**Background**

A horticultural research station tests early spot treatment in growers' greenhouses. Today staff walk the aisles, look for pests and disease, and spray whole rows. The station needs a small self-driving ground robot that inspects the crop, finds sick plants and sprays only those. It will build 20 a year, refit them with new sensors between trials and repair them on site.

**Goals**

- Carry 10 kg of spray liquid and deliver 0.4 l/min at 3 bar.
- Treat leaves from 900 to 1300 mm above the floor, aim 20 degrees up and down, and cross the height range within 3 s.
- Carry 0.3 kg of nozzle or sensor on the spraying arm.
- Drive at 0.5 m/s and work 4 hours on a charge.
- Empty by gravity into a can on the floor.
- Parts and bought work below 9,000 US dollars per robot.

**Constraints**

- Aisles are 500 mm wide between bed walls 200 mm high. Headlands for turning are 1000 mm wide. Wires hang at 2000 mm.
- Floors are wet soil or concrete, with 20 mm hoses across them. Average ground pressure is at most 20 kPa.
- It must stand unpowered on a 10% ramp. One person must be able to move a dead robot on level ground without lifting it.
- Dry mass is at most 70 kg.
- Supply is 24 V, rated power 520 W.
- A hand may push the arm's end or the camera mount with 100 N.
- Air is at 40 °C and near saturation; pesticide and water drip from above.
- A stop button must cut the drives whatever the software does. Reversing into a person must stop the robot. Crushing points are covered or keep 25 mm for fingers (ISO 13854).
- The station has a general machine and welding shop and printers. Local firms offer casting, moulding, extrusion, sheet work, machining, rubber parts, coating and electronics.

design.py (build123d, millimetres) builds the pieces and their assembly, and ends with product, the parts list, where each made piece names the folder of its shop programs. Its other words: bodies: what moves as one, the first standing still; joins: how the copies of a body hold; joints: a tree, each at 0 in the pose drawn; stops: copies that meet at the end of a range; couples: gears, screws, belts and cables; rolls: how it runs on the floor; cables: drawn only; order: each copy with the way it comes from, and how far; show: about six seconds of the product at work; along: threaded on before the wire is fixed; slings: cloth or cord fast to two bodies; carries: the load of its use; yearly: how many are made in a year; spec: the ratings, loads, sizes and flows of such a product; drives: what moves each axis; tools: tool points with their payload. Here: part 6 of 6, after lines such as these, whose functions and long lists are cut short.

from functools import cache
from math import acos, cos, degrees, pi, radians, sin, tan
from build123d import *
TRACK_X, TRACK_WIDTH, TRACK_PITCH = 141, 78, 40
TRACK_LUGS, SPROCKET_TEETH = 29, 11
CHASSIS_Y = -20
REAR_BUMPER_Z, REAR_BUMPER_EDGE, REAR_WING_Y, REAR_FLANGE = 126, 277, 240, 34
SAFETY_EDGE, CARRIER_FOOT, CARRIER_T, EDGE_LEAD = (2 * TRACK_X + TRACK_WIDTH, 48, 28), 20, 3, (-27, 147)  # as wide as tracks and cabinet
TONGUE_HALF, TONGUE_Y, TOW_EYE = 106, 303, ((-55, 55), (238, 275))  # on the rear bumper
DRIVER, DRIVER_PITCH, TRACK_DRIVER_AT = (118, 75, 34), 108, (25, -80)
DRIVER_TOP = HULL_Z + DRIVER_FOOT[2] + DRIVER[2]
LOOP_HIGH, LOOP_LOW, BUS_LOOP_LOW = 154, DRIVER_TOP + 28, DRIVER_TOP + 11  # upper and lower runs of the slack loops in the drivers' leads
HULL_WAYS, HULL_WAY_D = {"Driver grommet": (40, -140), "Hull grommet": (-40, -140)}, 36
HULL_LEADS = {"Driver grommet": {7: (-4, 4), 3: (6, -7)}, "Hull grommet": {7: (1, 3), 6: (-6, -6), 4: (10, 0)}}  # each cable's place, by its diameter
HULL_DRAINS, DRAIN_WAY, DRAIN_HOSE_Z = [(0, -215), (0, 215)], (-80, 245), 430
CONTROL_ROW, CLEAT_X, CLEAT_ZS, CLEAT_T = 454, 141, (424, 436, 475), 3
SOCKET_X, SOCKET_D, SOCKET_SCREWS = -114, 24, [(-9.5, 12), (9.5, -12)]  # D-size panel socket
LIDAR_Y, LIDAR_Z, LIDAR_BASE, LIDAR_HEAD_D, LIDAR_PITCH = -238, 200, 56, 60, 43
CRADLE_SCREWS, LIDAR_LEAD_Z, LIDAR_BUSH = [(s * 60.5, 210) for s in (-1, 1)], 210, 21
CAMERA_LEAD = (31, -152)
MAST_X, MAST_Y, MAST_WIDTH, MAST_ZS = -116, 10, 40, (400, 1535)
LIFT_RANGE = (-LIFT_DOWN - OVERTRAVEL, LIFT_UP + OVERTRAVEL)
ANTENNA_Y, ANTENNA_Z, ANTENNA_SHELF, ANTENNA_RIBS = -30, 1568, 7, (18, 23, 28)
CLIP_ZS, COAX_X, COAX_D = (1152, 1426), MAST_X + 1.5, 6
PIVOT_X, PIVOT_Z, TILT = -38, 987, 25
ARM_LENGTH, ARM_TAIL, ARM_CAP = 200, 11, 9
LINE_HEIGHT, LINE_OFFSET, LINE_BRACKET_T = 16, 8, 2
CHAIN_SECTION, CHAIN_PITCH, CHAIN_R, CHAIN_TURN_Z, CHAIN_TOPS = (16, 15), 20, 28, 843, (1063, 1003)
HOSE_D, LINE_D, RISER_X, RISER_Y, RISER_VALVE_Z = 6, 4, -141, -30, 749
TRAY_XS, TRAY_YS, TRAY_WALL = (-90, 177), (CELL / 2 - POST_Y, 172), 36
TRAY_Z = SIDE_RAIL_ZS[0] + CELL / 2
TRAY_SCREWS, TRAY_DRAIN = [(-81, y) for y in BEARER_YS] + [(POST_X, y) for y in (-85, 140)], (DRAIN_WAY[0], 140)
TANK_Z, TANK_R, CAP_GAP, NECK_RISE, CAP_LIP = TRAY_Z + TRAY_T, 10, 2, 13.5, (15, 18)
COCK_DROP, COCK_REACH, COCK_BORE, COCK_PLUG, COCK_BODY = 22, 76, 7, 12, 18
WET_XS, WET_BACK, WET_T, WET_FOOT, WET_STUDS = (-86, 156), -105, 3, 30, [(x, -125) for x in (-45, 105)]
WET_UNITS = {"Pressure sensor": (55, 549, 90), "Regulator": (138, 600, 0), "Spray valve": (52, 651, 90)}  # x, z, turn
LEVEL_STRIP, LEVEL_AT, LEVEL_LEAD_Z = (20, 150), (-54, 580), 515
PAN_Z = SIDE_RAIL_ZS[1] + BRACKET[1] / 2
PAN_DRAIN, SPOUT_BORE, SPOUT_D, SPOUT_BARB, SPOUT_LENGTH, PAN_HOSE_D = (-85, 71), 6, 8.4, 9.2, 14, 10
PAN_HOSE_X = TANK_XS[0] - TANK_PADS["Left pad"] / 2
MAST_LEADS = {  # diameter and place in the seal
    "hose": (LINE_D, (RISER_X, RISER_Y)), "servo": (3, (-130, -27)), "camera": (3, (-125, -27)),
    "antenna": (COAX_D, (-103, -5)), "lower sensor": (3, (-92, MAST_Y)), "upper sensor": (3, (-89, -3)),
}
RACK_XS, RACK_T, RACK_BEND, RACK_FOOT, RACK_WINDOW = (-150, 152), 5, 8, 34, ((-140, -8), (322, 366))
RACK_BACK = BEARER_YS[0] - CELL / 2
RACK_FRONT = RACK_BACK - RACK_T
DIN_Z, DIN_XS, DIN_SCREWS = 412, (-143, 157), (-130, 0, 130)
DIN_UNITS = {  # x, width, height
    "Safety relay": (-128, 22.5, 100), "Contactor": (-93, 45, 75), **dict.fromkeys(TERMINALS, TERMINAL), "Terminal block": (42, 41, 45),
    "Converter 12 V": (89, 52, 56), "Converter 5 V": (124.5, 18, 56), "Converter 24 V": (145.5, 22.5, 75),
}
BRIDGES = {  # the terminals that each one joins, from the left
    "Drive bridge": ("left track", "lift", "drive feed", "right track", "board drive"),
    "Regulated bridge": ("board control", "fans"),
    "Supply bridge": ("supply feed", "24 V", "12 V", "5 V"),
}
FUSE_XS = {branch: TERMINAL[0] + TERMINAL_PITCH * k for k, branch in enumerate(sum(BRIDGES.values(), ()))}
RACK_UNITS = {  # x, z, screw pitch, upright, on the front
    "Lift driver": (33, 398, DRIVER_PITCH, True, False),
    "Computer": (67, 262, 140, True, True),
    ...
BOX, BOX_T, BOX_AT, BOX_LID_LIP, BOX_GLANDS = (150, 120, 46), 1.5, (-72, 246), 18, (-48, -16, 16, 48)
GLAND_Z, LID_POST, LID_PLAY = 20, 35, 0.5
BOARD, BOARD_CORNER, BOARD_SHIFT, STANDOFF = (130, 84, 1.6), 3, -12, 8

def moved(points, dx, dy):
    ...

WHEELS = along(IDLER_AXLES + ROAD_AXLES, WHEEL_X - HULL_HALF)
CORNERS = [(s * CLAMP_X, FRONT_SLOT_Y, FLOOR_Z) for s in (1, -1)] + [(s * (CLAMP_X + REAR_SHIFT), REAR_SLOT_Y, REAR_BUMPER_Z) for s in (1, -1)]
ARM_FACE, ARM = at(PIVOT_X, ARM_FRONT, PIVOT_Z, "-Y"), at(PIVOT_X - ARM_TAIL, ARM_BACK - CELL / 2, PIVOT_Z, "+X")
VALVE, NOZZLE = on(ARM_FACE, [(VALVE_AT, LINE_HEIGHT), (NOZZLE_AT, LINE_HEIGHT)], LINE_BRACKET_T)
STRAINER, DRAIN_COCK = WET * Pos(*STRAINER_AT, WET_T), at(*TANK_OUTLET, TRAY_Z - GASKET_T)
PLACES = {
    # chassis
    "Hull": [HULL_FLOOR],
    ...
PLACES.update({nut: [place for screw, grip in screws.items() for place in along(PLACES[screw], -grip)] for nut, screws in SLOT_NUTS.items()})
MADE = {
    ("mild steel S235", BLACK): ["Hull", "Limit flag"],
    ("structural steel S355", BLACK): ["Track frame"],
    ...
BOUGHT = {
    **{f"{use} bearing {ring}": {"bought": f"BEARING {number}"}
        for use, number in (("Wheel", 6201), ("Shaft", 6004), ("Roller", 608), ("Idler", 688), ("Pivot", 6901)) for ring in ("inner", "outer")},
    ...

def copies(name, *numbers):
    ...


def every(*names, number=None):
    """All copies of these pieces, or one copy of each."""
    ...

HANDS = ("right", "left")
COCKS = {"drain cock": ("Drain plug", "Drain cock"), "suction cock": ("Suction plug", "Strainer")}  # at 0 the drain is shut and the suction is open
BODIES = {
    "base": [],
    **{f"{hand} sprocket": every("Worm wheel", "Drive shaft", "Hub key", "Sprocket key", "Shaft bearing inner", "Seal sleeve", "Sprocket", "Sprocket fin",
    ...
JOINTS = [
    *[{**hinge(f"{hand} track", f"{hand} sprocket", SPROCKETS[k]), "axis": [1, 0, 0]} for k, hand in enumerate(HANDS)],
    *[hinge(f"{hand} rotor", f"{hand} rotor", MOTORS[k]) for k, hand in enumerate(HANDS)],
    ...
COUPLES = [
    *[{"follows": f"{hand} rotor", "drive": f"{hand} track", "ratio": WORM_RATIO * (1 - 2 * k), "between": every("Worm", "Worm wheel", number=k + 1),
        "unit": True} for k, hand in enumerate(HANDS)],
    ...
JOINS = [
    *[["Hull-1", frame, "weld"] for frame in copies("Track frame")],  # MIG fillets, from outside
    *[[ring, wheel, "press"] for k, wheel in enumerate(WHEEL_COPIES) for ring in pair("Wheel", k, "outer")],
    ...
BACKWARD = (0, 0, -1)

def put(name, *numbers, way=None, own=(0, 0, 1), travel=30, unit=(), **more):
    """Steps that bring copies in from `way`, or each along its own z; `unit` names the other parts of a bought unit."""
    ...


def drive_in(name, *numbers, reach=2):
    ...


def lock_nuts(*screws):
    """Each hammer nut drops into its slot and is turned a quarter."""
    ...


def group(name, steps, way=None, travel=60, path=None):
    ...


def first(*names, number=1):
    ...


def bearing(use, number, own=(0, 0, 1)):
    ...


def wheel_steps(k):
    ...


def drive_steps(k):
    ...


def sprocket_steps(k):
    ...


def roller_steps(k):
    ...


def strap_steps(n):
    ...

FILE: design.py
CHASSIS_STEPS = [
    *first("Hull"), *put("Track frame"),
    *put("Hull nut M4", travel=5), *put("Hull nut M6", travel=8), *put("Lead grommet", travel=10),
    *put("Axle", 3, 4, 5, 6, 7, 8), *put("Axle washer", travel=10), *drive_in("Axle bolt"),
    *put("Tension block", way="+Z", travel=110), *put("Jack washer"), *drive_in("Jack screw"), *drive_in("Idler bolt"), *put("Axle", 1, 2),
    *[step for k in range(len(WHEELS)) for step in wheel_steps(k)], *put("Wheel washer"), *drive_in("Wheel screw"),
    *drive_steps(0), *drive_steps(1),
    *drive_in("Housing screw"), *put("Seal sleeve", travel=60), *put("Thrust washer", travel=60), *put("Sprocket key", travel=10),
    *sprocket_steps(0), *sprocket_steps(1),
    {"put": copies("Track"), "in_place": "wound"},  # each is endless: hooked over its slackened idler and slid onto the open sprocket
    *put("Sprocket fin"), *drive_in("Fin screw"), *put("End washer"), *drive_in("Sprocket screw"),
    *put("Guard spacer", *range(1, 7)), *put("Side guard"), *drive_in("Guard screw"), *put("Guard spacer", 7, 8), *drive_in("Guard bolt"),
    *put("Guard plug", travel=10),
    *put("Dock contact"), *drive_in("Dock screw"),
    *group("hatch", first("Hatch cover") + put("Hatch nut", travel=5) + put("Driver foot") + put("Track driver") + drive_in("Driver screw"), "-Z"),
    *drive_in("Hatch screw"),
]
FRAME_STEPS = [
    *first("Chassis plate"), *put("Bumper nut"), *put("Floor nut"), *put("Hull grommet", travel=10), *put("Driver grommet", travel=10),
    *put("Battery tray"), *drive_in("Battery tray screw"),
    *put("Left post"), *put("Right post"), *drive_in("Post screw"),
    *put("Cross rail", 1, way="-Y"), *put("Front rail", way="-Y"), *put("Cross rail", 2, 3, 4, way="+Y"), *drive_in("Cross rail screw"),
    *put("Side rail", 1, 2, 3, own=(1, 0, 0)), *drive_in("Side rail screw", 1, 2, 3, 4, 5, 6),
    *put("Cross rail", 5, 6, way="+Z", travel=220), *drive_in("Bearer screw"),
]
BUMPER_STEPS = [
    *put("Front bumper"), *put("Bumper washer"), *drive_in("Bumper bolt"), *put("Rear bumper", way="+Y"), *drive_in("Rear bumper screw"),
    *put("Bumper grommet", travel=10), *put("Edge carrier", unit=["Safety edge"]), *drive_in("Carrier screw"),
    *put("Roller arm", way="-Z", travel=10), *put("Roller clamp", way="+Z"), *put("Clamp washer"), *drive_in("Clamp screw"),
    *drive_in("Roller bolt"), *put("Roller spacer", 3, 6, 9, 12, way="-Z", travel=42),
    *[step for k in range(len(CORNERS)) for step in roller_steps(k)],
    *put("Roller spacer", 1, 4, 7, 10, way="-Z", travel=18), *put("Roller nut", travel=14),
]
MAST_STEPS = [
    *first("Mast"), *lock_nuts("Bracket mast screw", "Motor plate screw"), *put("Mast bracket", way="-X"), *drive_in("Bracket mast screw"),
    *put("Motor plate"), *drive_in("Motor plate screw"), *put("Motor spacer", way="+X"),
    *group("lift drive", first("Lift motor", "Lift rotor") + put("Lift pulley") + drive_in("Pulley screw"), "+X"), *drive_in("Lift motor screw"),
    *put("Mast clamp", 1), *drive_in("Mast clamp screw", 1, 2),
]
RACK_STEPS = [
    *first("Equipment plate"), *put("Window strip", travel=8),
    *group("control box", first("Control box") + put("Gland") + put("Gland nut", travel=10), "-Y"),
    *put("Standoff", travel=50), *put("Controller board", travel=50), *drive_in("Board screw"), *put("Lid post", travel=40), *put("Control box lid", way="-Y"),
        *drive_in("Lid screw"),
    *put("DIN rail"), *drive_in("DIN rail screw"),
    *[step for name in list(RACK_UNITS)[:-1] for step in put(name, travel=70)], *drive_in("Rack unit screw", *range(1, 11)),
]
WET_STEPS = [
    *first("Wet plate"), *put("Wet unit nut", travel=5), *put("Pump nut", travel=5), *put("End pad", 1), *put("Level sensor"),
    *[step for name in WET_UNITS for step in put(name)], *put("Strainer", unit=["Suction plug"]), *drive_in("Wet unit screw"), *put("Pump"), *drive_in("Pump screw"),
]
TRAY_STEPS = [
    *first("Drip tray"), *put("Tray nut", travel=5), *put("Tray stud", way="-Z", travel=14), *put("Tray drain"), *put("Drain nut"),
    *put("End pad", 2), *put("Left pad"), *put("Right pad"),
]
DECK_STEPS = [*first("Deck"), *put("Deck grommet", travel=10), *put("Notch strip", travel=8), *put("UWB tag", way="-Z"), *put("UWB antenna")]
BAY_STEPS = [
    *lock_nuts("Bracket rail screw"), *group("mast", MAST_STEPS, "+Z", 360), *drive_in("Bracket rail screw", reach=60),
    *lock_nuts("Rack top screw"), *group("equipment", RACK_STEPS, path=[[0, 0, 6], [0, -35, 0], [0, 0, 520]]), *drive_in("Rack top screw"),
        *drive_in("Rack foot screw"), *put("Charge fuse block", travel=70), *drive_in("Rack unit screw", 11, 12),
    *[step for name in DIN_UNITS for n in range(len(PLACES[name])) for step in put(name, n + 1, travel=140)],
    *[step for name in BRIDGES for step in put(name, travel=110)],
    *lock_nuts("Tray screw"), *group("tray", TRAY_STEPS, "+Z", 200), *put("Seal washer"), *drive_in("Tray screw"),
    *put("Mast clamp", 2), *drive_in("Mast clamp screw", 3, 4),
    *group("valves", WET_STEPS, "+Z", 200), *put("Wet plate nut", path=[[0, 0, TRAY_WALL], [0, -120, 0]]),
    *put("Tank", travel=220), *strap_steps(1), *strap_steps(2), *drive_in("Tank strap screw"), *drive_in("Strap front screw"),
    *put("Outlet washer", way="-Z", travel=16),
    *group("drain cock", first("Drain cock", "Drain plug") + put("Outlet gasket", travel=16), path=[[0, 0, -16], [0, 120, 0]]),
    *put("Battery", path=[[0, 0, 24], [0, 230, 0]]), *put("Terminal boot", travel=12), *lock_nuts("Battery screw"),
    *group("battery strap", first("Battery strap") + put("Battery pad", way="-Z", travel=140), "+Y", 230), *drive_in("Battery screw"),
    *put("Side rail", 4, way="+X"), *drive_in("Side rail screw", 7, 8),
    *group("camera post", first("Camera post") + lock_nuts("Camera post screw"), "+Z", 200), *put("Post shim", way="+Z"), *drive_in("Camera post screw"),
    *group("mast pan", first("Mast pan") + put("Pan gasket"), "+Z", 930), *put("Mast seal", travel=890),
    *lock_nuts("Deck screw"), *group("deck", DECK_STEPS, "+Z", 880), *drive_in("Deck screw"),
    *put("Tank cap", unit=["Cap gland"]), *put("Post cap"), *lock_nuts("Camera plate screw"),
    *group("camera", first("Camera plate") + put("Camera base", unit=["Camera ball", "Camera window"]) + drive_in("Camera screw"), "-Y"),
        *drive_in("Camera plate screw"),
]
ARM_STEPS = [
    *first("Spray arm"), *lock_nuts("Sector screw", "Line bracket screw"), *put("Arm cap"),
    *group("sector", first("Sector") + put("Pivot shaft") + drive_in("Pivot head screw") + put("Stop pin", way="+Y"), "+Y"), *drive_in("Sector screw"),
    *group("valve", first("Valve bracket") + put("Flow valve", 1, unit=["Valve knob"]) + drive_in("Fitting screw", 1), "-Y"),
    *group("nozzle", first("Nozzle bracket") + put("Nozzle body", unit=["Nozzle tip"]) + drive_in("Fitting screw", 2), "-Y"), *drive_in("Line bracket screw"),
]
CARRIAGE_STEPS = [
    *first("Carriage plate"), *put("Carriage grommet", travel=12),
    *group("pivot", first("Pivot housing") + bearing("Pivot", 1, BACKWARD) + bearing("Pivot", 2), "+Y"), *drive_in("Pivot housing screw"),
    *put("Servo", way="+Y", unit=["Servo output"]), *drive_in("Servo screw"), *put("Pinion"), *put("Pinion washer"), *drive_in("Pinion screw"),
    *group("arm", ARM_STEPS, "-Y"), *put("Pivot washer"), *drive_in("Pivot screw"),
    *put("Camera stand"), *group("camera arm", first("Camera arm") + lock_nuts("Camera arm screw", "Crop camera") + put("Crop camera", unit=["Crop lens"]), "-Y"),
        *drive_in("Camera arm screw"),
]
HEAD_STEPS = [
    *first("Lift idler"), *bearing("Idler", 1, BACKWARD), *put("Idler spacer"), *bearing("Idler", 2), *put("Idler pin"), *put("Idler shim", way="-X"),
    *put("Head cheek"), *drive_in("Idler pin screw"), *drive_in("Belt jack screw"),
]
LIFT_STEPS = [
    *lock_nuts("Rail screw", "Buffer screw", "Sensor screw", "Clip screw", "Chain bracket screw", "Cheek screw"),
    *put("Lift rail"), *drive_in("Rail screw"), *put("Lift block", way="+Z", travel=570), *put("Lift buffer"), *drive_in("Buffer screw"),
    *put("Mast cap"), *drive_in("Mast cap screw"), *group("head", HEAD_STEPS, "+Z", 90), *drive_in("Cheek screw"), {"put": ["Belt-1"], "in_place": "threaded"},
    *put("Belt jaw", way="-X", travel=40), *put("Belt block", way="+Y"), *drive_in("Jaw screw"),
    *group("slider", first("Slider") + put("Limit flag") + drive_in("Flag screw"), "+Y", 60), *drive_in("Belt screw"),
    *group("carriage", CARRIAGE_STEPS, "+Y", 80), *drive_in("Block screw"),
    *put("Chain bracket"), *drive_in("Chain bracket screw"), *put("Cable chain", way="-X", travel=40, unit=["Chain end"]),
    *drive_in("Chain mast screw"), *drive_in("Chain carriage screw"),
    *put("Head cover", travel=50), *drive_in("Head cover screw"), *drive_in("Cover side screw"),
    *put("Antenna"), *put("Antenna nut"), *put("Antenna plug", way="-Z", unit=["Plug boot"]),
    *put("Limit sensor", 1, unit=["Sensor plug"], path=[[8, 0, 0], [0, 0, 60]]), *put("Limit sensor", 2, unit=["Sensor plug"]), *drive_in("Sensor screw"),
        *put("Cable clip"), *drive_in("Clip screw"),
    *put("Flow valve", 2, unit=["Valve knob"]),
]
CONTROL_STEPS = [
    *first("Control plate"), *put("Stop button", unit=["Stop mushroom"], travel=40), *put("Pump button", unit=["Pump button cap"], travel=40),
    *put("Start button", unit=["Start button cap", "Button guard"], travel=40), *put("Mode selector", unit=["Selector knob"], travel=40),
    *put("Small button nut", travel=40), *put("Large button nut", travel=40), *put("Panel socket"), *drive_in("Socket screw"),
    *put("Display bezel", unit=["Display face", "Display screen"]), *drive_in("Display screw"), *put("Display cover"), *drive_in("Display cover screw"),
]
LOWER_PANEL_STEPS = [
    *first("Lower panel"), *group("cradle", first("Lidar cradle") + put("Lidar") + drive_in("Lidar screw"), "-Y"),
    *group("lidar plate", first("Lidar plate") + put("Lidar nut", travel=5), "+Y"), *drive_in("Cradle screw"), *put("Lidar hood", way="-Y", travel=90),
        *drive_in("Hood screw"),
]


def side_steps(name, n):
    four = range(4 * n - 3, 4 * n + 1)
    return first(name) + put("Fan", n) + put("Fan grille", n) + drive_in("Fan screw", *four) + put("Fan nut", *four, travel=8)


def cleat_steps(n):
    return group(f"cleat {n}", first("Panel cleat", number=n) + put("Cleat nut", *range(7 - 3 * n, 10 - 3 * n), travel=5), "-Y")


PANEL_STEPS = [
    *lock_nuts("Cleat screw", "Panel screw"), *cleat_steps(1), *cleat_steps(2), *drive_in("Cleat screw", reach=50),
    *group("lower panel", LOWER_PANEL_STEPS, path=[[0, 0, 14], [0, -140, 0]]), *group("controls", CONTROL_STEPS, "-Y"), *drive_in("Control plate screw"),
    *put("Upper panel"), *put("Label"),
    *group("rear panel", first("Rear panel") + put("Isolator", way="-Y", unit=["Isolator knob"]) + put("Isolator nut")
        + put("Range sensor", travel=55) + put("Range sensor nut", travel=55) + put("Drain grommet", travel=10), "+Y"),
    *group("left panel", side_steps("Left panel", 1) + put("Service socket") + put("Service nut"), "-X"),
        *group("right panel", side_steps("Right panel", 2), "+X"),
    *drive_in("Panel screw"),
]

# ---------------------------------------------------------------- cables and hoses

BLACK_LEAD, GREY_LEAD, RED_LEAD, BLUE_LEAD = "black rubber", "#6a6d70 plastic", "#b8241e plastic", "#2a5aa8 plastic"
WHITE_LEAD, TAN_LEAD, GREEN_HOSE = "white plastic", "#c9a266 plastic", "#0c7a48 plastic"
ARCH = 120  # the free arch of the tank's hoses


def cable(d, finish, *way):
    """Runs through corners, bent to 3.5 d or to a corner's fourth number; a name among them hands the rest to that body."""
    body, corners = "base", []
    for item in way:
        if isinstance(item, str):
            body = item
        else:
            corners.append((body, Vector(item[:3]), item[3] if len(item) > 3 else 3.5 * d))
    legs = [b[1] - a[1] for a, b in zip(corners, corners[1:])]
    room = [leg.length / (1 if k in (0, len(legs) - 1) else 2) for k, leg in enumerate(legs)]
    through = [[corners[0][0], corners[0][1], legs[0].normalized()]]
    for k, (body, corner, radius) in enumerate(corners[1:-1]):
        before, after = legs[k].normalized(), legs[k + 1].normalized()
        turn = radians(before.get_angle(after))
        tangent = min(radius * tan(turn / 2), room[k], room[k + 1])
        crown = corner + (after - before) * (tangent / (4 * cos(turn / 4) ** 2))
        through += [[body, corner - before * tangent, before], [body, crown, (before + after).normalized()], [body, corner + after * tangent, after]]
    through.append([corners[-1][0], corners[-1][1], legs[-1].normalized()])
    return {"d": d, "finish": finish, "through": through[:1] + [b for a, b in zip(through, through[1:]) if (b[1] - a[1]).length > 0.2]}


def from_board(gland, way, height):
    """From a socket on the controller board, up through one of a gland's four ways."""
    dx, dy, socket_z = ((-2.3, 0.7, 262), (2.3, 0.7, 262), (0, -2.5, 244), (0, 2.9, 264))[way]
    x, y = BOX_AT[0] + BOX_GLANDS[gland] + dx, RACK_FRONT - GLAND_Z + dy
    return [(x + 2 * dx, RACK_FRONT - BOX_T - STANDOFF - BOARD[2] - 2, socket_z), (x, y, 286), (x, y, height)]


def in_chain(down, up):
    radius = (up[1] - down[1]) / 2
    return [(*down, CHAIN_TURN_Z - radius, radius), "carriage", (*up, CHAIN_TURN_Z - radius, radius)]


def from_fuse(branch, out, z=DIN_Z - 16):
    """From the front of a branch's fuse terminal, out to the corner at y = out."""
    return [(FUSE_XS[branch], RACK_FRONT - DIN_UNITS["Fuse terminal"][2], z), (FUSE_XS[branch], out, z)]


def to_lift_driver(z, out):
    """From the corner at y = out into the lift driver's terminals, which face the rear."""
    x = RACK_UNITS["Lift driver"][0] + DRIVER[1] / 2 - 8
    return [(x, out, z), (x, RACK_BACK + DRIVER[2], z)]


def into_hull(grommet, d, top, low):
    """Straight down through the cable's own hole in a membrane grommet."""
    (x, y), = moved([HULL_LEADS[grommet][d]], *HULL_WAYS[grommet])
    return [(x, y, top), (x, y, low)]


def into_tray(x, y):
    """Up at x, over the tray's left wall and down into a drip loop inside it."""
    return [(x, y, TRAY_Z + 44), (TRAY_XS[0] + 12, y, TRAY_Z + 44), (TRAY_XS[0] + 12, y, TRAY_Z + 16)]


def to_mast(x, z):
    """Back through the equipment plate's window at z, and down into a drip loop, from which the lead rises beside the mast."""
    return [(x, RACK_BACK + 8, z), (x, RACK_BACK + 8, RACK_WINDOW[1][0] - 8), (x, RACK_BACK + 28, RACK_WINDOW[1][0] - 8)]


def through_seal(lead, *heights):
    """Straight through the lead's own hole in the mast seal."""
    return [(*MAST_LEADS[lead][1], z) for z in heights]


#   Battery 25.6 V 30 Ah (20 V flat, 29.2 V on charge), 40 A fuse and isolator in plus, 50 A shunt in minus, 6 mm2
#   Charge fuse block, between the 40 A fuse and the isolator: contacts and socket (10 A, 1.5 mm2, 15 A fuses) and the display's plus (1 A). Its minus bar
#   goes to the shunt's load side. With the isolator off a charger reaches the battery and its monitor, and nothing else
#   Each branch's plus core starts at its own fuse terminal, and its minus core at the distribution block
#   Supply rail 25.6 V 5 A, from the isolator by a 57 A feed terminal: the converters to 24 V (2 A fuse), 12 V (5 A) and 5 V (2 A)
#   Drive rail 25.6 V 27 A (47 A peak) at full load, capped by the controller at 15 A, from the contactor by a 57 A feed terminal in the middle of its 41 A bridge, so each half carries 24 A at most:
#   track drivers 2 x 10 A (20 A peak, 2.5 mm2, 20 A fuses), lift driver 4 A (7.5 A), board (7.5 A). Drivers and servo take 18 to 36 V
#   On the board, blade fuses in holders: pump 1.3 A, 6.5 A at its start (5 A); servo 1 A, 1.9 A stalled (3 A); valve and brake 0.2 A each (1 A)
#   24 V 1 A regulated, from its converter, 13 W in all: safety relay, contactor's coil, enables, board and its sensors (1 A fuse), both fans (1 A)
#   12 V 5 A, from its converter: computer with turret camera and rear range sensors, router
#   5 V 3 A, from its converter: UWB tag, whose antenna screws onto it and which reports through the anchors. The computer's USB feeds scanner, crop camera and panel socket
# Drivers and inputs
#   Track motors with Hall sensors and encoders: one 15 A driver each (30 A peak), one hybrid cable; RS-485 from the board, enable from the safety relay
#   Lift motor and encoder: the 5 A stepper driver, two cables; RS-485 from the board, enable from the safety relay
#   Lift brake, pump, spray valve: a transistor each on the board, from the drive rail; the board measures that rail and pulses them to a mean of 24 V
#   Tilt servo with its encoder: pulse output and drive rail from the board, through the cable chain
#   Limit sensors, pump button, start button, selector, pressure and tank level: inputs of the board. It stops the pump when the pressure falls or the tank is empty
#   Display: plus from the charge fuse block, minus and current from the shunt
#   Board, router, cameras, scanner and range sensors: on the computer. It reverses at 0.15 m/s at most
#   The board's leads get their JST housings after they are through the glands; it reports to the computer by a serial lead
#   Only leads of one pin-out share a housing: supply VH 3, pump VH 2, coils XH 2, servo XH 3, liquid XH 4, controls XH 6,
#   charger PH 2, limit sensors PH 3, drivers PH 4, computer ZH 3
# Stop circuit
#   Both NC contacts of the stop button, each in series with a channel of the rear safety edge, feed the two channels of the safety relay
#   The relay's first contact feeds the contactor's coil, which takes the power from all four axes and the spray
#   Its second feeds the three drivers' enable, by a lead of its own that passes neither board nor supply core; its third lies in the board's drive rail,
#   and cuts servo, pump and valve and sets the brake. So with any one contact stuck, or the contactor welded, everything still stops
#   The relay stays open when the button is released, until the start button is pressed with the contactor's mirror contact closed
#   Held in its sprung third position, the selector bridges the edge's two channels, but not the stop button. The relay can then be reset with the edge
#   pressed, and the board, which reads that position, only creeps forward at 0.05 m/s. A dead robot is released at its drive hubs
#   The hand charger's plug joins the socket's pilot pins, which holds the contactor's transistor off whatever the program does
#   The board reads the relay and the drive rail, drops its outputs at a stop, and lifts the brake only when the lift driver answers
CABLES = [
    # liquid: tank, cock and strainer, pump, pressure sensor, regulator with its return, spray valve, two flow valves, nozzle
    cable(HOSE_D, BLACK_LEAD, (-38, -67.5, 492), (-38, -67.5, 760, ARCH), (-5, -84, 815, ARCH), (62, -128, 826, ARCH), (108, -166, 765, ARCH),
        (98, -170, 695, ARCH), (98, -170, 668), (98, -158, 648), (98, -158, 632)),
    cable(HOSE_D, BLACK_LEAD, (82, -158, 604), (50, -158, 604), (50, -126, 567), (-25, -126, 567)),
    cable(HOSE_D, BLACK_LEAD, (-25, -126, 549), (35, -126, 549)),
    cable(HOSE_D, BLACK_LEAD, (75, -126, 549), (138, -126, 549), (138, -126, 580)),
    cable(HOSE_D, BLACK_LEAD, (138, -142, 617), (138, -142, 637), (122, -170, 661), (122, -170, 690, ARCH), (125, -165, 768, ARCH), (66, -122, 832, ARCH),
        (-10, -72, 825, ARCH), (-38, -60.5, 768, ARCH), (-38, -60.5, 520)),
    cable(HOSE_D, BLACK_LEAD, (138, -126, 620), (138, -126, 651), (72, -126, 651)),
    cable(LINE_D, GREEN_HOSE, (32, -126, 651), (5, -126, 651), (-20, -126, 660), (-100, -126, 660), (RISER_X, -126, 630),
        *through_seal("hose", 630, RISER_VALVE_Z - 5)),
    cable(LINE_D, GREEN_HOSE, (RISER_X, RISER_Y, RISER_VALVE_Z + 5), (RISER_X, RISER_Y, 930), (-136, -33, 990), (-143, -36, 1084), (-151, -11.5, 1084),
        *in_chain((-151, -11.5), (-153.5, 44)),
        (-152, 44, 1032), (-152, 76, 1032), (-108, 76, 1004), (-77, 74, 987), (-77, 40, 987), "arm", (-69, 15, 1003), (-36, 15, 1003)),
    cable(LINE_D, BLACK_LEAD, "arm", (-26, 15, 1003), (-2, 15, 1003)),
    # the mast pan drains into the tray, between its left wall and the tank
    cable(PAN_HOSE_D, WHITE_LEAD, (*PAN_DRAIN, PAN_Z - SPOUT_LENGTH), (*PAN_DRAIN, 610), (PAN_HOSE_X, PAN_DRAIN[1], 550), (PAN_HOSE_X, PAN_DRAIN[1], TANK_Z + 8)),
    # the tray drains through the rear panel, and to the floor between the tracks
    cable(8, WHITE_LEAD, (*TRAY_DRAIN, TANK_Z - 22), (*TRAY_DRAIN, DRAIN_HOSE_Z + 3), (*DRAIN_WAY, DRAIN_HOSE_Z - 2), (*DRAIN_WAY, REAR_BUMPER_Z - 25)),
    # battery, fuse and shunt, isolator, contactor, fuse terminals and minus block, charging
    cable(5, RED_LEAD, (-60, 126, 311), (-60, -33, 311)),
    cable(5, BLACK_LEAD, (60, 126, 311), (60, -35, 311)),
    cable(5, RED_LEAD, (-76, -33, 311), (-76, 50, 311), (-105, 100, 345), (-105, 152, 345)),
    cable(5, RED_LEAD, (-125, 152, 345), (-125, 115, 345), (-156, 65, 318), (-156, -30, 318), (-156, -92, 380), (-148, -92, 477), (-104, -92, 477), (-104, -92, 454)),
    cable(5, BLACK_LEAD, (72, -35, 300), (72, -15, 300), (166, -15, 318), (166, -84, 352), (55, -84, 352), (55, -84, 370)),
    cable(5, RED_LEAD, (-104, -82, 454), (-104, -82, 474), (FUSE_XS["supply feed"], -82, 474), (FUSE_XS["supply feed"], -82, 454)),
    cable(5, RED_LEAD, (-82, -135, 426), (-82, -155, 426), *from_fuse("drive feed", -155, 426)[::-1]),
    # charge fuse block: from the main fuse and the shunt; contacts, socket and its pilot pins, display
    cable(5, RED_LEAD, (-76, -33, 299), (-76, -13, 299), (-114, -8, 254), (-114, -29, 254)),
    cable(4, BLACK_LEAD, (-96, -42, 240), (20, -42, 240), (72, -42, 262), (72, -42, 293)),
    cable(6, GREY_LEAD, (-132, -42, 228), (-162, -42, 228), (-162, -132, 228), *into_hull("Hull grommet", 6, 215, 153), (-4, -146, 153), (-4, -146, 86),
        (10, 140, 86), (10, 180, 80), (10, 215, 80)),
    cable(6, GREY_LEAD, (-132, -42, 212), (-166, -42, 212), (-166, -108, 200), (-138, -126, 193), (-138, -163, 193), (-166, -163, 191)),
    cable(3, GREY_LEAD, *from_board(0, 2, 342), (-146, -140, 342), (-146, -163, 300), (-146, -163, 198), (-166, -163, 196.5)),
    cable(3, RED_LEAD, (-132, -42, 246), (-171, -42, 246), (-171, -168, 246), (-120, -180, 330), (17, -180, 340), (17, -165, 385), (17, -165, 439), (17, -184, 439)),
    # track drives; the leads to the hatch cover hang in slack loops, on which it comes down 100 to be unplugged
    cable(7, GREY_LEAD, *from_fuse("right track", -146), (FUSE_XS["right track"], -146, 330), *into_hull("Driver grommet", 7, 245, 143), (36, -60, 143),
        (36, -60, DRIVER_TOP + 17), (54.5, -130, DRIVER_TOP + 27), (54.5, -130, DRIVER_TOP)),
    cable(7, GREY_LEAD, *from_fuse("left track", -146), (-65, -136, 260), *into_hull("Hull grommet", 7, 205, LOOP_HIGH), (-39, 145, LOOP_HIGH),
        (-39, 145, LOOP_LOW), (-54.5, 95, LOOP_LOW), (-54.5, 95, DRIVER_TOP)),
    *[cable(8, BLACK_LEAD, *[(s * x, CHASSIS_Y + s * y, z) for x, y, z in ((47, 33, 143), (47, -4, 143), (70, -50, LOOP_HIGH), (70, -125, LOOP_HIGH),
        (70, -125, LOOP_LOW), (54.5, -70, LOOP_LOW), (54.5, -70, DRIVER_TOP))]) for s in (1, -1)],
    # RS-485 and enable run on from the lift driver to both track drivers
    cable(3, GREY_LEAD, *to_lift_driver(366, -8)[::-1], (171, -8, 366), (171, -147, 366), *into_hull("Driver grommet", 3, 366, LOOP_HIGH), (30, -190, LOOP_HIGH),
        (30, -190, BUS_LOOP_LOW), (30, -110, BUS_LOOP_LOW), (54.5, -110, BUS_LOOP_LOW), (54.5, -110, DRIVER_TOP)),
    cable(3, GREY_LEAD, (54.5, -64, DRIVER_TOP), (54.5, -64, DRIVER_TOP + 12), (40, -36, DRIVER_TOP + 14), (4, -36, DRIVER_TOP + 24), (4, 43, DRIVER_TOP + 24),
        (-54.5, 43, DRIVER_TOP + 24), (-54.5, 43, DRIVER_TOP)),
    # lift and tilt
    cable(5, GREY_LEAD, (FUSE_XS["lift"], -69, 370), (FUSE_XS["lift"], -69, 354), (FUSE_XS["lift"], -34, 354), (FUSE_XS["lift"], -34, 404), (-10, -3, 404),
        *to_lift_driver(404, -3)),
    cable(6, BLACK_LEAD, (-42, 38.5, 376), (-42, 62, 376), *to_lift_driver(376, 62)),
    cable(4, BLACK_LEAD, (12, 10, 362), (35, 10, 362), *to_lift_driver(388, 10)),
    cable(3, BLACK_LEAD, *from_board(2, 0, 344), (-50, -44, 344), (-17, -44, 344), (-17, -17, 362)),
    cable(3, GREY_LEAD, *from_board(2, 1, 360), (-45, -28, 360), (-30, -28, 416), (-10, -8, 416), *to_lift_driver(416, -8)),
    cable(3, TAN_LEAD, *from_board(0, 1, 352), *to_mast(-110, 352), (-110, -27, 600), (-93, -12, 640), *through_seal("lower sensor", 640, 670)),
    cable(3, TAN_LEAD, *from_board(0, 3, 360), *to_mast(-104, 360), (-104, -27, 590), (-86, -24, 622), *through_seal("upper sensor", 630, 700),
        (-93, 0, 735), (-93, 10, 765), (-99.5, 10, 795), (-99.5, 10, 1275), (-92, 10, 1310), (-92, 10, 1328)),
    cable(3, BLACK_LEAD, *from_board(0, 0, 356), *to_mast(-130, 356), *through_seal("servo", 1093), (-146, -14.5, 1093), *in_chain((-146, -14.5), (-150, 46)),
        (-148, 46, 1032), (-148, 67, 1032), (-136, 84, 1046), (-69, 84, 1039)),
    # pump, spray valve, pressure and level
    cable(4, GREY_LEAD, *from_board(3, 2, 344), (-24, -154, 344), (-104, -154, 344), *into_tray(-104, -150), (-50, -150, 503), (-50, -150, 540)),
    cable(3, GREY_LEAD, *from_board(3, 0, 352), (-26, -164, 352), (-109, -164, 352), (-109, -154, 456), (-100, -114, 490), *into_tray(-100, -114),
        (12, -114, 503), (12, -114, 620), (52, -150, 620), (52, -150, 639)),
    cable(3, GREY_LEAD, *from_board(2, 2, 358), (-56, -134, 358), (-98, -139, 358), (-98, -139, 470), *into_tray(-98, -132),
        (30, -132, 503), (55, -146, 503), (55, -146, 534)),
    cable(3, GREY_LEAD, (LEVEL_AT[0], WET_BACK, LEVEL_LEAD_Z), (LEVEL_AT[0], -120, LEVEL_LEAD_Z), (65, -120, LEVEL_LEAD_Z), (65, -120, 535)),
    # board and safety relay, the three converters, fans
    cable(4, GREY_LEAD, *from_fuse("board drive", -176, 408), (-124, -176, 408), (-124, -160, 408)),
    cable(4, GREY_LEAD, *from_fuse("board control", -180, 416), (-132, -180, 416), (-132, -160, 416)),
    cable(4, GREY_LEAD, *from_fuse("24 V", -150, 420), (145, -150, 420), (145, -135, 420)),
    cable(4, RED_LEAD, (145, -135, 404), (145, -152, 404), *from_fuse("board control", -152, 404)[::-1]),
    cable(4, GREY_LEAD, *from_board(1, 2, 346), (-88, -134, 346), (-133, -134, 346), (-133, -134, 379), (-133, -120, 379)),
    cable(3, RED_LEAD, *from_board(1, 1, 356), (-86, -108, 356), (-122, -108, 356), (-122, -108, 370)),
    cable(4, GREY_LEAD, *from_fuse("12 V", -136), (91, -136, 396), (91, -116, 396)),
    cable(4, GREY_LEAD, *from_fuse("5 V", -136, 410), (127, -136, 410), (127, -116, 410)),
    cable(3, BLACK_LEAD, *from_fuse("fans", -174), (-165, -174, 390), (-165, 80, 390)),
    cable(3, BLACK_LEAD, *from_fuse("fans", -160, 392), (162, -160, 392), (162, -132, 392), (162, -132, 330)),
    cable(4, BLACK_LEAD, (91, -96, 370), (91, -96, 326)),
    cable(3, BLACK_LEAD, (110, -72, 370), (110, -72, 360), (162, -72, 360), (162, -40, 360), (151, -40, 360)),
    cable(3, BLACK_LEAD, (127, -72, 454), (127, -72, 481), (-95, -72, 481), (-95, -72, 640), (-164, -72, 640), (-164, 140, 640), (-164, 140, 655)),
    # stop circuit: button, rear safety edge, start button, contactor, the drivers' enable, the selector's bridge over the edge
    cable(4, RED_LEAD, (-80, -166, 454), (-80, -146, 454), (-124, -146, 444), (-124, -120, 444)),
    cable(4, RED_LEAD, (EDGE_LEAD[0], TONGUE_Y - CARRIER_T, EDGE_LEAD[1]), (EDGE_LEAD[0], -100, EDGE_LEAD[1]), *into_hull("Hull grommet", 4, 200, EDGE_LEAD[1])[::-1],
        (-31, -155, 222), (-124, -152, 300), (-124, -143, 379), (-124, -120, 379)),
    cable(3, RED_LEAD, (81, -166, 456), (81, -156, 456), (60, -144, 472), (-133, -144, 472), (-133, -144, 444), (-133, -120, 444)),
    cable(3, RED_LEAD, (-128, -101, 454), (-128, -101, 466), (-100, -101, 466), (-100, -101, 454)),
    cable(3, RED_LEAD, (-134, -76, 454), (-134, -76, 464), (-156, -76, 462), (-156, -40, 440), (-24, -40, 440), (-12, -9, 428), *to_lift_driver(428, -9)),
    cable(4, RED_LEAD, (110.5, -166, 455), (110.5, -136, 455), (90, -135, 466), (-121, -135, 466), (-121, -110, 468), (-121, -110, 454)),
    # control plate
    cable(4, GREY_LEAD, *from_board(1, 0, 364), (-90, -150, 364), (-46, -168.5, 385), (-46, -168.5, 451.5)),
    cable(3, GREY_LEAD, (-43, -166, 454), (-43, -150, 454), (78, -150, 452), (78, -166, 452)),
    cable(3, GREY_LEAD, (84, -166, 452), (84, -150, 452), (106, -150, 453), (106, -166, 453)),
    cable(3, GREY_LEAD, (50, -48, 317), (50, -48, 331), (-11, -48, 331), (-11, -130, 337), (21, -165, 380), (21, -165, 439), (21, -184, 439)),
    # computer: board, router and antenna, cameras, scanner, range sensors, socket
    cable(3, BLACK_LEAD, (-31, -73, 198), (-31, -93, 202), (-14, -93, 225), (-20, -77, 262), *from_board(3, 1, 358)[1:], (25, -92, 358), (25, -92, 326)),
    cable(5, BLUE_LEAD, (122, -72, 290), (168, -72, 290), (168, -40, 290), (130, -40, 290), (130, -40, 349)),
    cable(COAX_D, BLACK_LEAD, (MAST_X, ANTENNA_Y, ANTENNA_Z - 38), (MAST_X, ANTENNA_Y, 1496, 60), (COAX_X, -3, 1455, 60), (COAX_X, -3, 860, ARCH),
        (-106, -3.5, 740, ARCH), *through_seal("antenna", 680, 412), (-42, -3.5, 426), (-5, 12, 438), (111, 12, 438), (111, -25, 438)),
    cable(4, WHITE_LEAD, (33, -182, 845), (33, -163, 845), (28, -160, 790, ARCH), (*CAMERA_LEAD, 730, ARCH), (*CAMERA_LEAD, 580), (24, -160, 540), (28, -126, 509),
        *into_tray(-106, -126)[::-1], (-106, -126, 481), (106, -126, 481), (106, -126, 345), (143, -112, 325), (143, -90, 305), (122, -90, 305)),
    cable(3, BLACK_LEAD, (12, -66, 318), (-2, -66, 318), (-11, -66, 345), (-11, -46, 355), (-11, -46, 425), (-125, -47, 425), (-125, -47, 385),
        *through_seal("camera", 385, 1103), (-146.5, -10, 1103), *in_chain((-146.5, -10), (-149.5, 41)),
        (-149.5, 41, 1020), (-150, 40, 1045), (-150, 48, 1062), (-80, 48, 1062), (-78, 0, 1054), (-21, -15, 1050)),
    cable(4, BLACK_LEAD, (0, LIDAR_Y + LIDAR_BASE / 2, LIDAR_LEAD_Z), (0, -120, LIDAR_LEAD_Z), (140, -120, LIDAR_LEAD_Z), (140, -88, LIDAR_LEAD_Z),
        (122, -88, LIDAR_LEAD_Z)),
    cable(4, GREY_LEAD, (122, -76, 232), (166, -76, 232), (166, 80, 232), (125, 115, 250), (125, 150, 250)),
    cable(4, GREY_LEAD, (125, 155, 244), (125, 155, 215), (100, 188, 215), (-100, 188, 215), (-125, 155, 215), (-125, 155, 244)),
    cable(4, BLACK_LEAD, (SOCKET_X, -177, CONTROL_ROW), (SOCKET_X, -164, CONTROL_ROW), (SOCKET_X, -161, 280), (138, -158, 270), (138, -88, 270), (122, -88, 270)),
]


def driven_to(distance):
    return {"roll": distance, **{f"{hand} track": 360 * distance / (SPROCKET_TEETH * TRACK_PITCH) for hand in HANDS}}


product = {
    "name": "Greenhouse crop monitoring and spraying robot",
    "yearly": 20,
    "pieces": {
        **{name: {"folder": name.lower().replace(" ", "_"), "material": material, "finish": finish} for (material, finish), names in MADE.items()
            for name in names},
        **BOUGHT,
    },
    "bodies": BODIES,
    "joins": JOINS,
    "joints": JOINTS,
    "couples": COUPLES,
    "stops": [{"joint": "lift", "at": end, "between": ["Lift block-1", buffer]} for end, buffer in zip(LIFT_RANGE, copies("Lift buffer"))]
        + [{"joint": name, "at": end, "between": every(*pieces)} for name, pieces in COCKS.items() for end in (0, 90)],
    "slings": [["Cable chain-1", "base", "carriage"]],
    "rolls": {"along": [0, -1, 0], "wheels": []},
    "drives": [
        # 0.64 Nm x 40 x 0.62 through a worm that holds at rest. A spot turn with a full tank takes 12 to 16 Nm, at 500 rpm of the worm, where the box
        # is rated 23 Nm; a blocked track slips on the ground at about 19 Nm
        *[{"joint": f"{hand} track", "by": every("Track motor", "Track rotor", number=k + 1), "rated": 16, "peak": 32, "speed": 450}
            for k, hand in enumerate(HANDS)],
        # 1.2 Nm running and 2 Nm holding, on a pulley of 15.9 mm radius
        {"joint": "lift", "by": ["Lift motor-1", "Lift rotor-1"], "rated": 75, "peak": 125, "speed": 200, "brake": True},
        # 0.8 Nm running and 1.5 Nm stalled, x 3 x 0.9
        {"joint": "tilt", "by": ["Servo-1", "Servo output-1"], "rated": 2.2, "peak": 4, "speed": 60},
    ],
    "tools": [{"on": "Nozzle tip-1", "at": (NOZZLE * Pos(53, 0, LINE_OFFSET)).position, "payload_kg": 0.3}],
    "carries": [{"on": ["Tank-1"], "newtons": 100}],
    "cables": CABLES,
    "order": [*CHASSIS_STEPS, *group("frame", FRAME_STEPS, "+Z"), *drive_in("Chassis screw"), *BUMPER_STEPS, *BAY_STEPS, *LIFT_STEPS, *PANEL_STEPS],
    "show": [
        {"move": driven_to(350), "seconds": 1.4},
        {"move": {"lift": 340}, "seconds": 2},
        {"move": {"tilt": -TILT}, "seconds": 0.5},
        {"move": {"tilt": TILT}, "seconds": 0.9},
        {"move": {"lift": -100}, "seconds": 2.5},
        {"move": {"tilt": 0, "lift": 0, **driven_to(550)}, "seconds": 0.8},
    ],
    "spec": {
        "grams": 52000, "volts": 24, "watts": 520,
        "flows": [{"of": "water", "bar": 3, "in": (NOZZLE * Pos(-4, 0, LINE_OFFSET)).position, "out": (NOZZLE * Pos(52, 0, LINE_OFFSET)).position,
            "bore": 0.8},
            {"of": "water", "bar": 0.02, "in": (DRAIN_COCK * Pos(0, 0, -6)).position, "out": (DRAIN_COCK * Pos(0, COCK_REACH + 24, -COCK_DROP)).position,
                "open": {"drain cock": 90}, "shut": {"drain cock": 0}, "bore": 6}],
        "loads": [{"on": "Spray arm-1", "newtons": 100, "way": [0, 1, 0], "at": (ARM * Pos(0, 0, ARM_LENGTH)).position}],  # a hand at the arm's end
    },
}
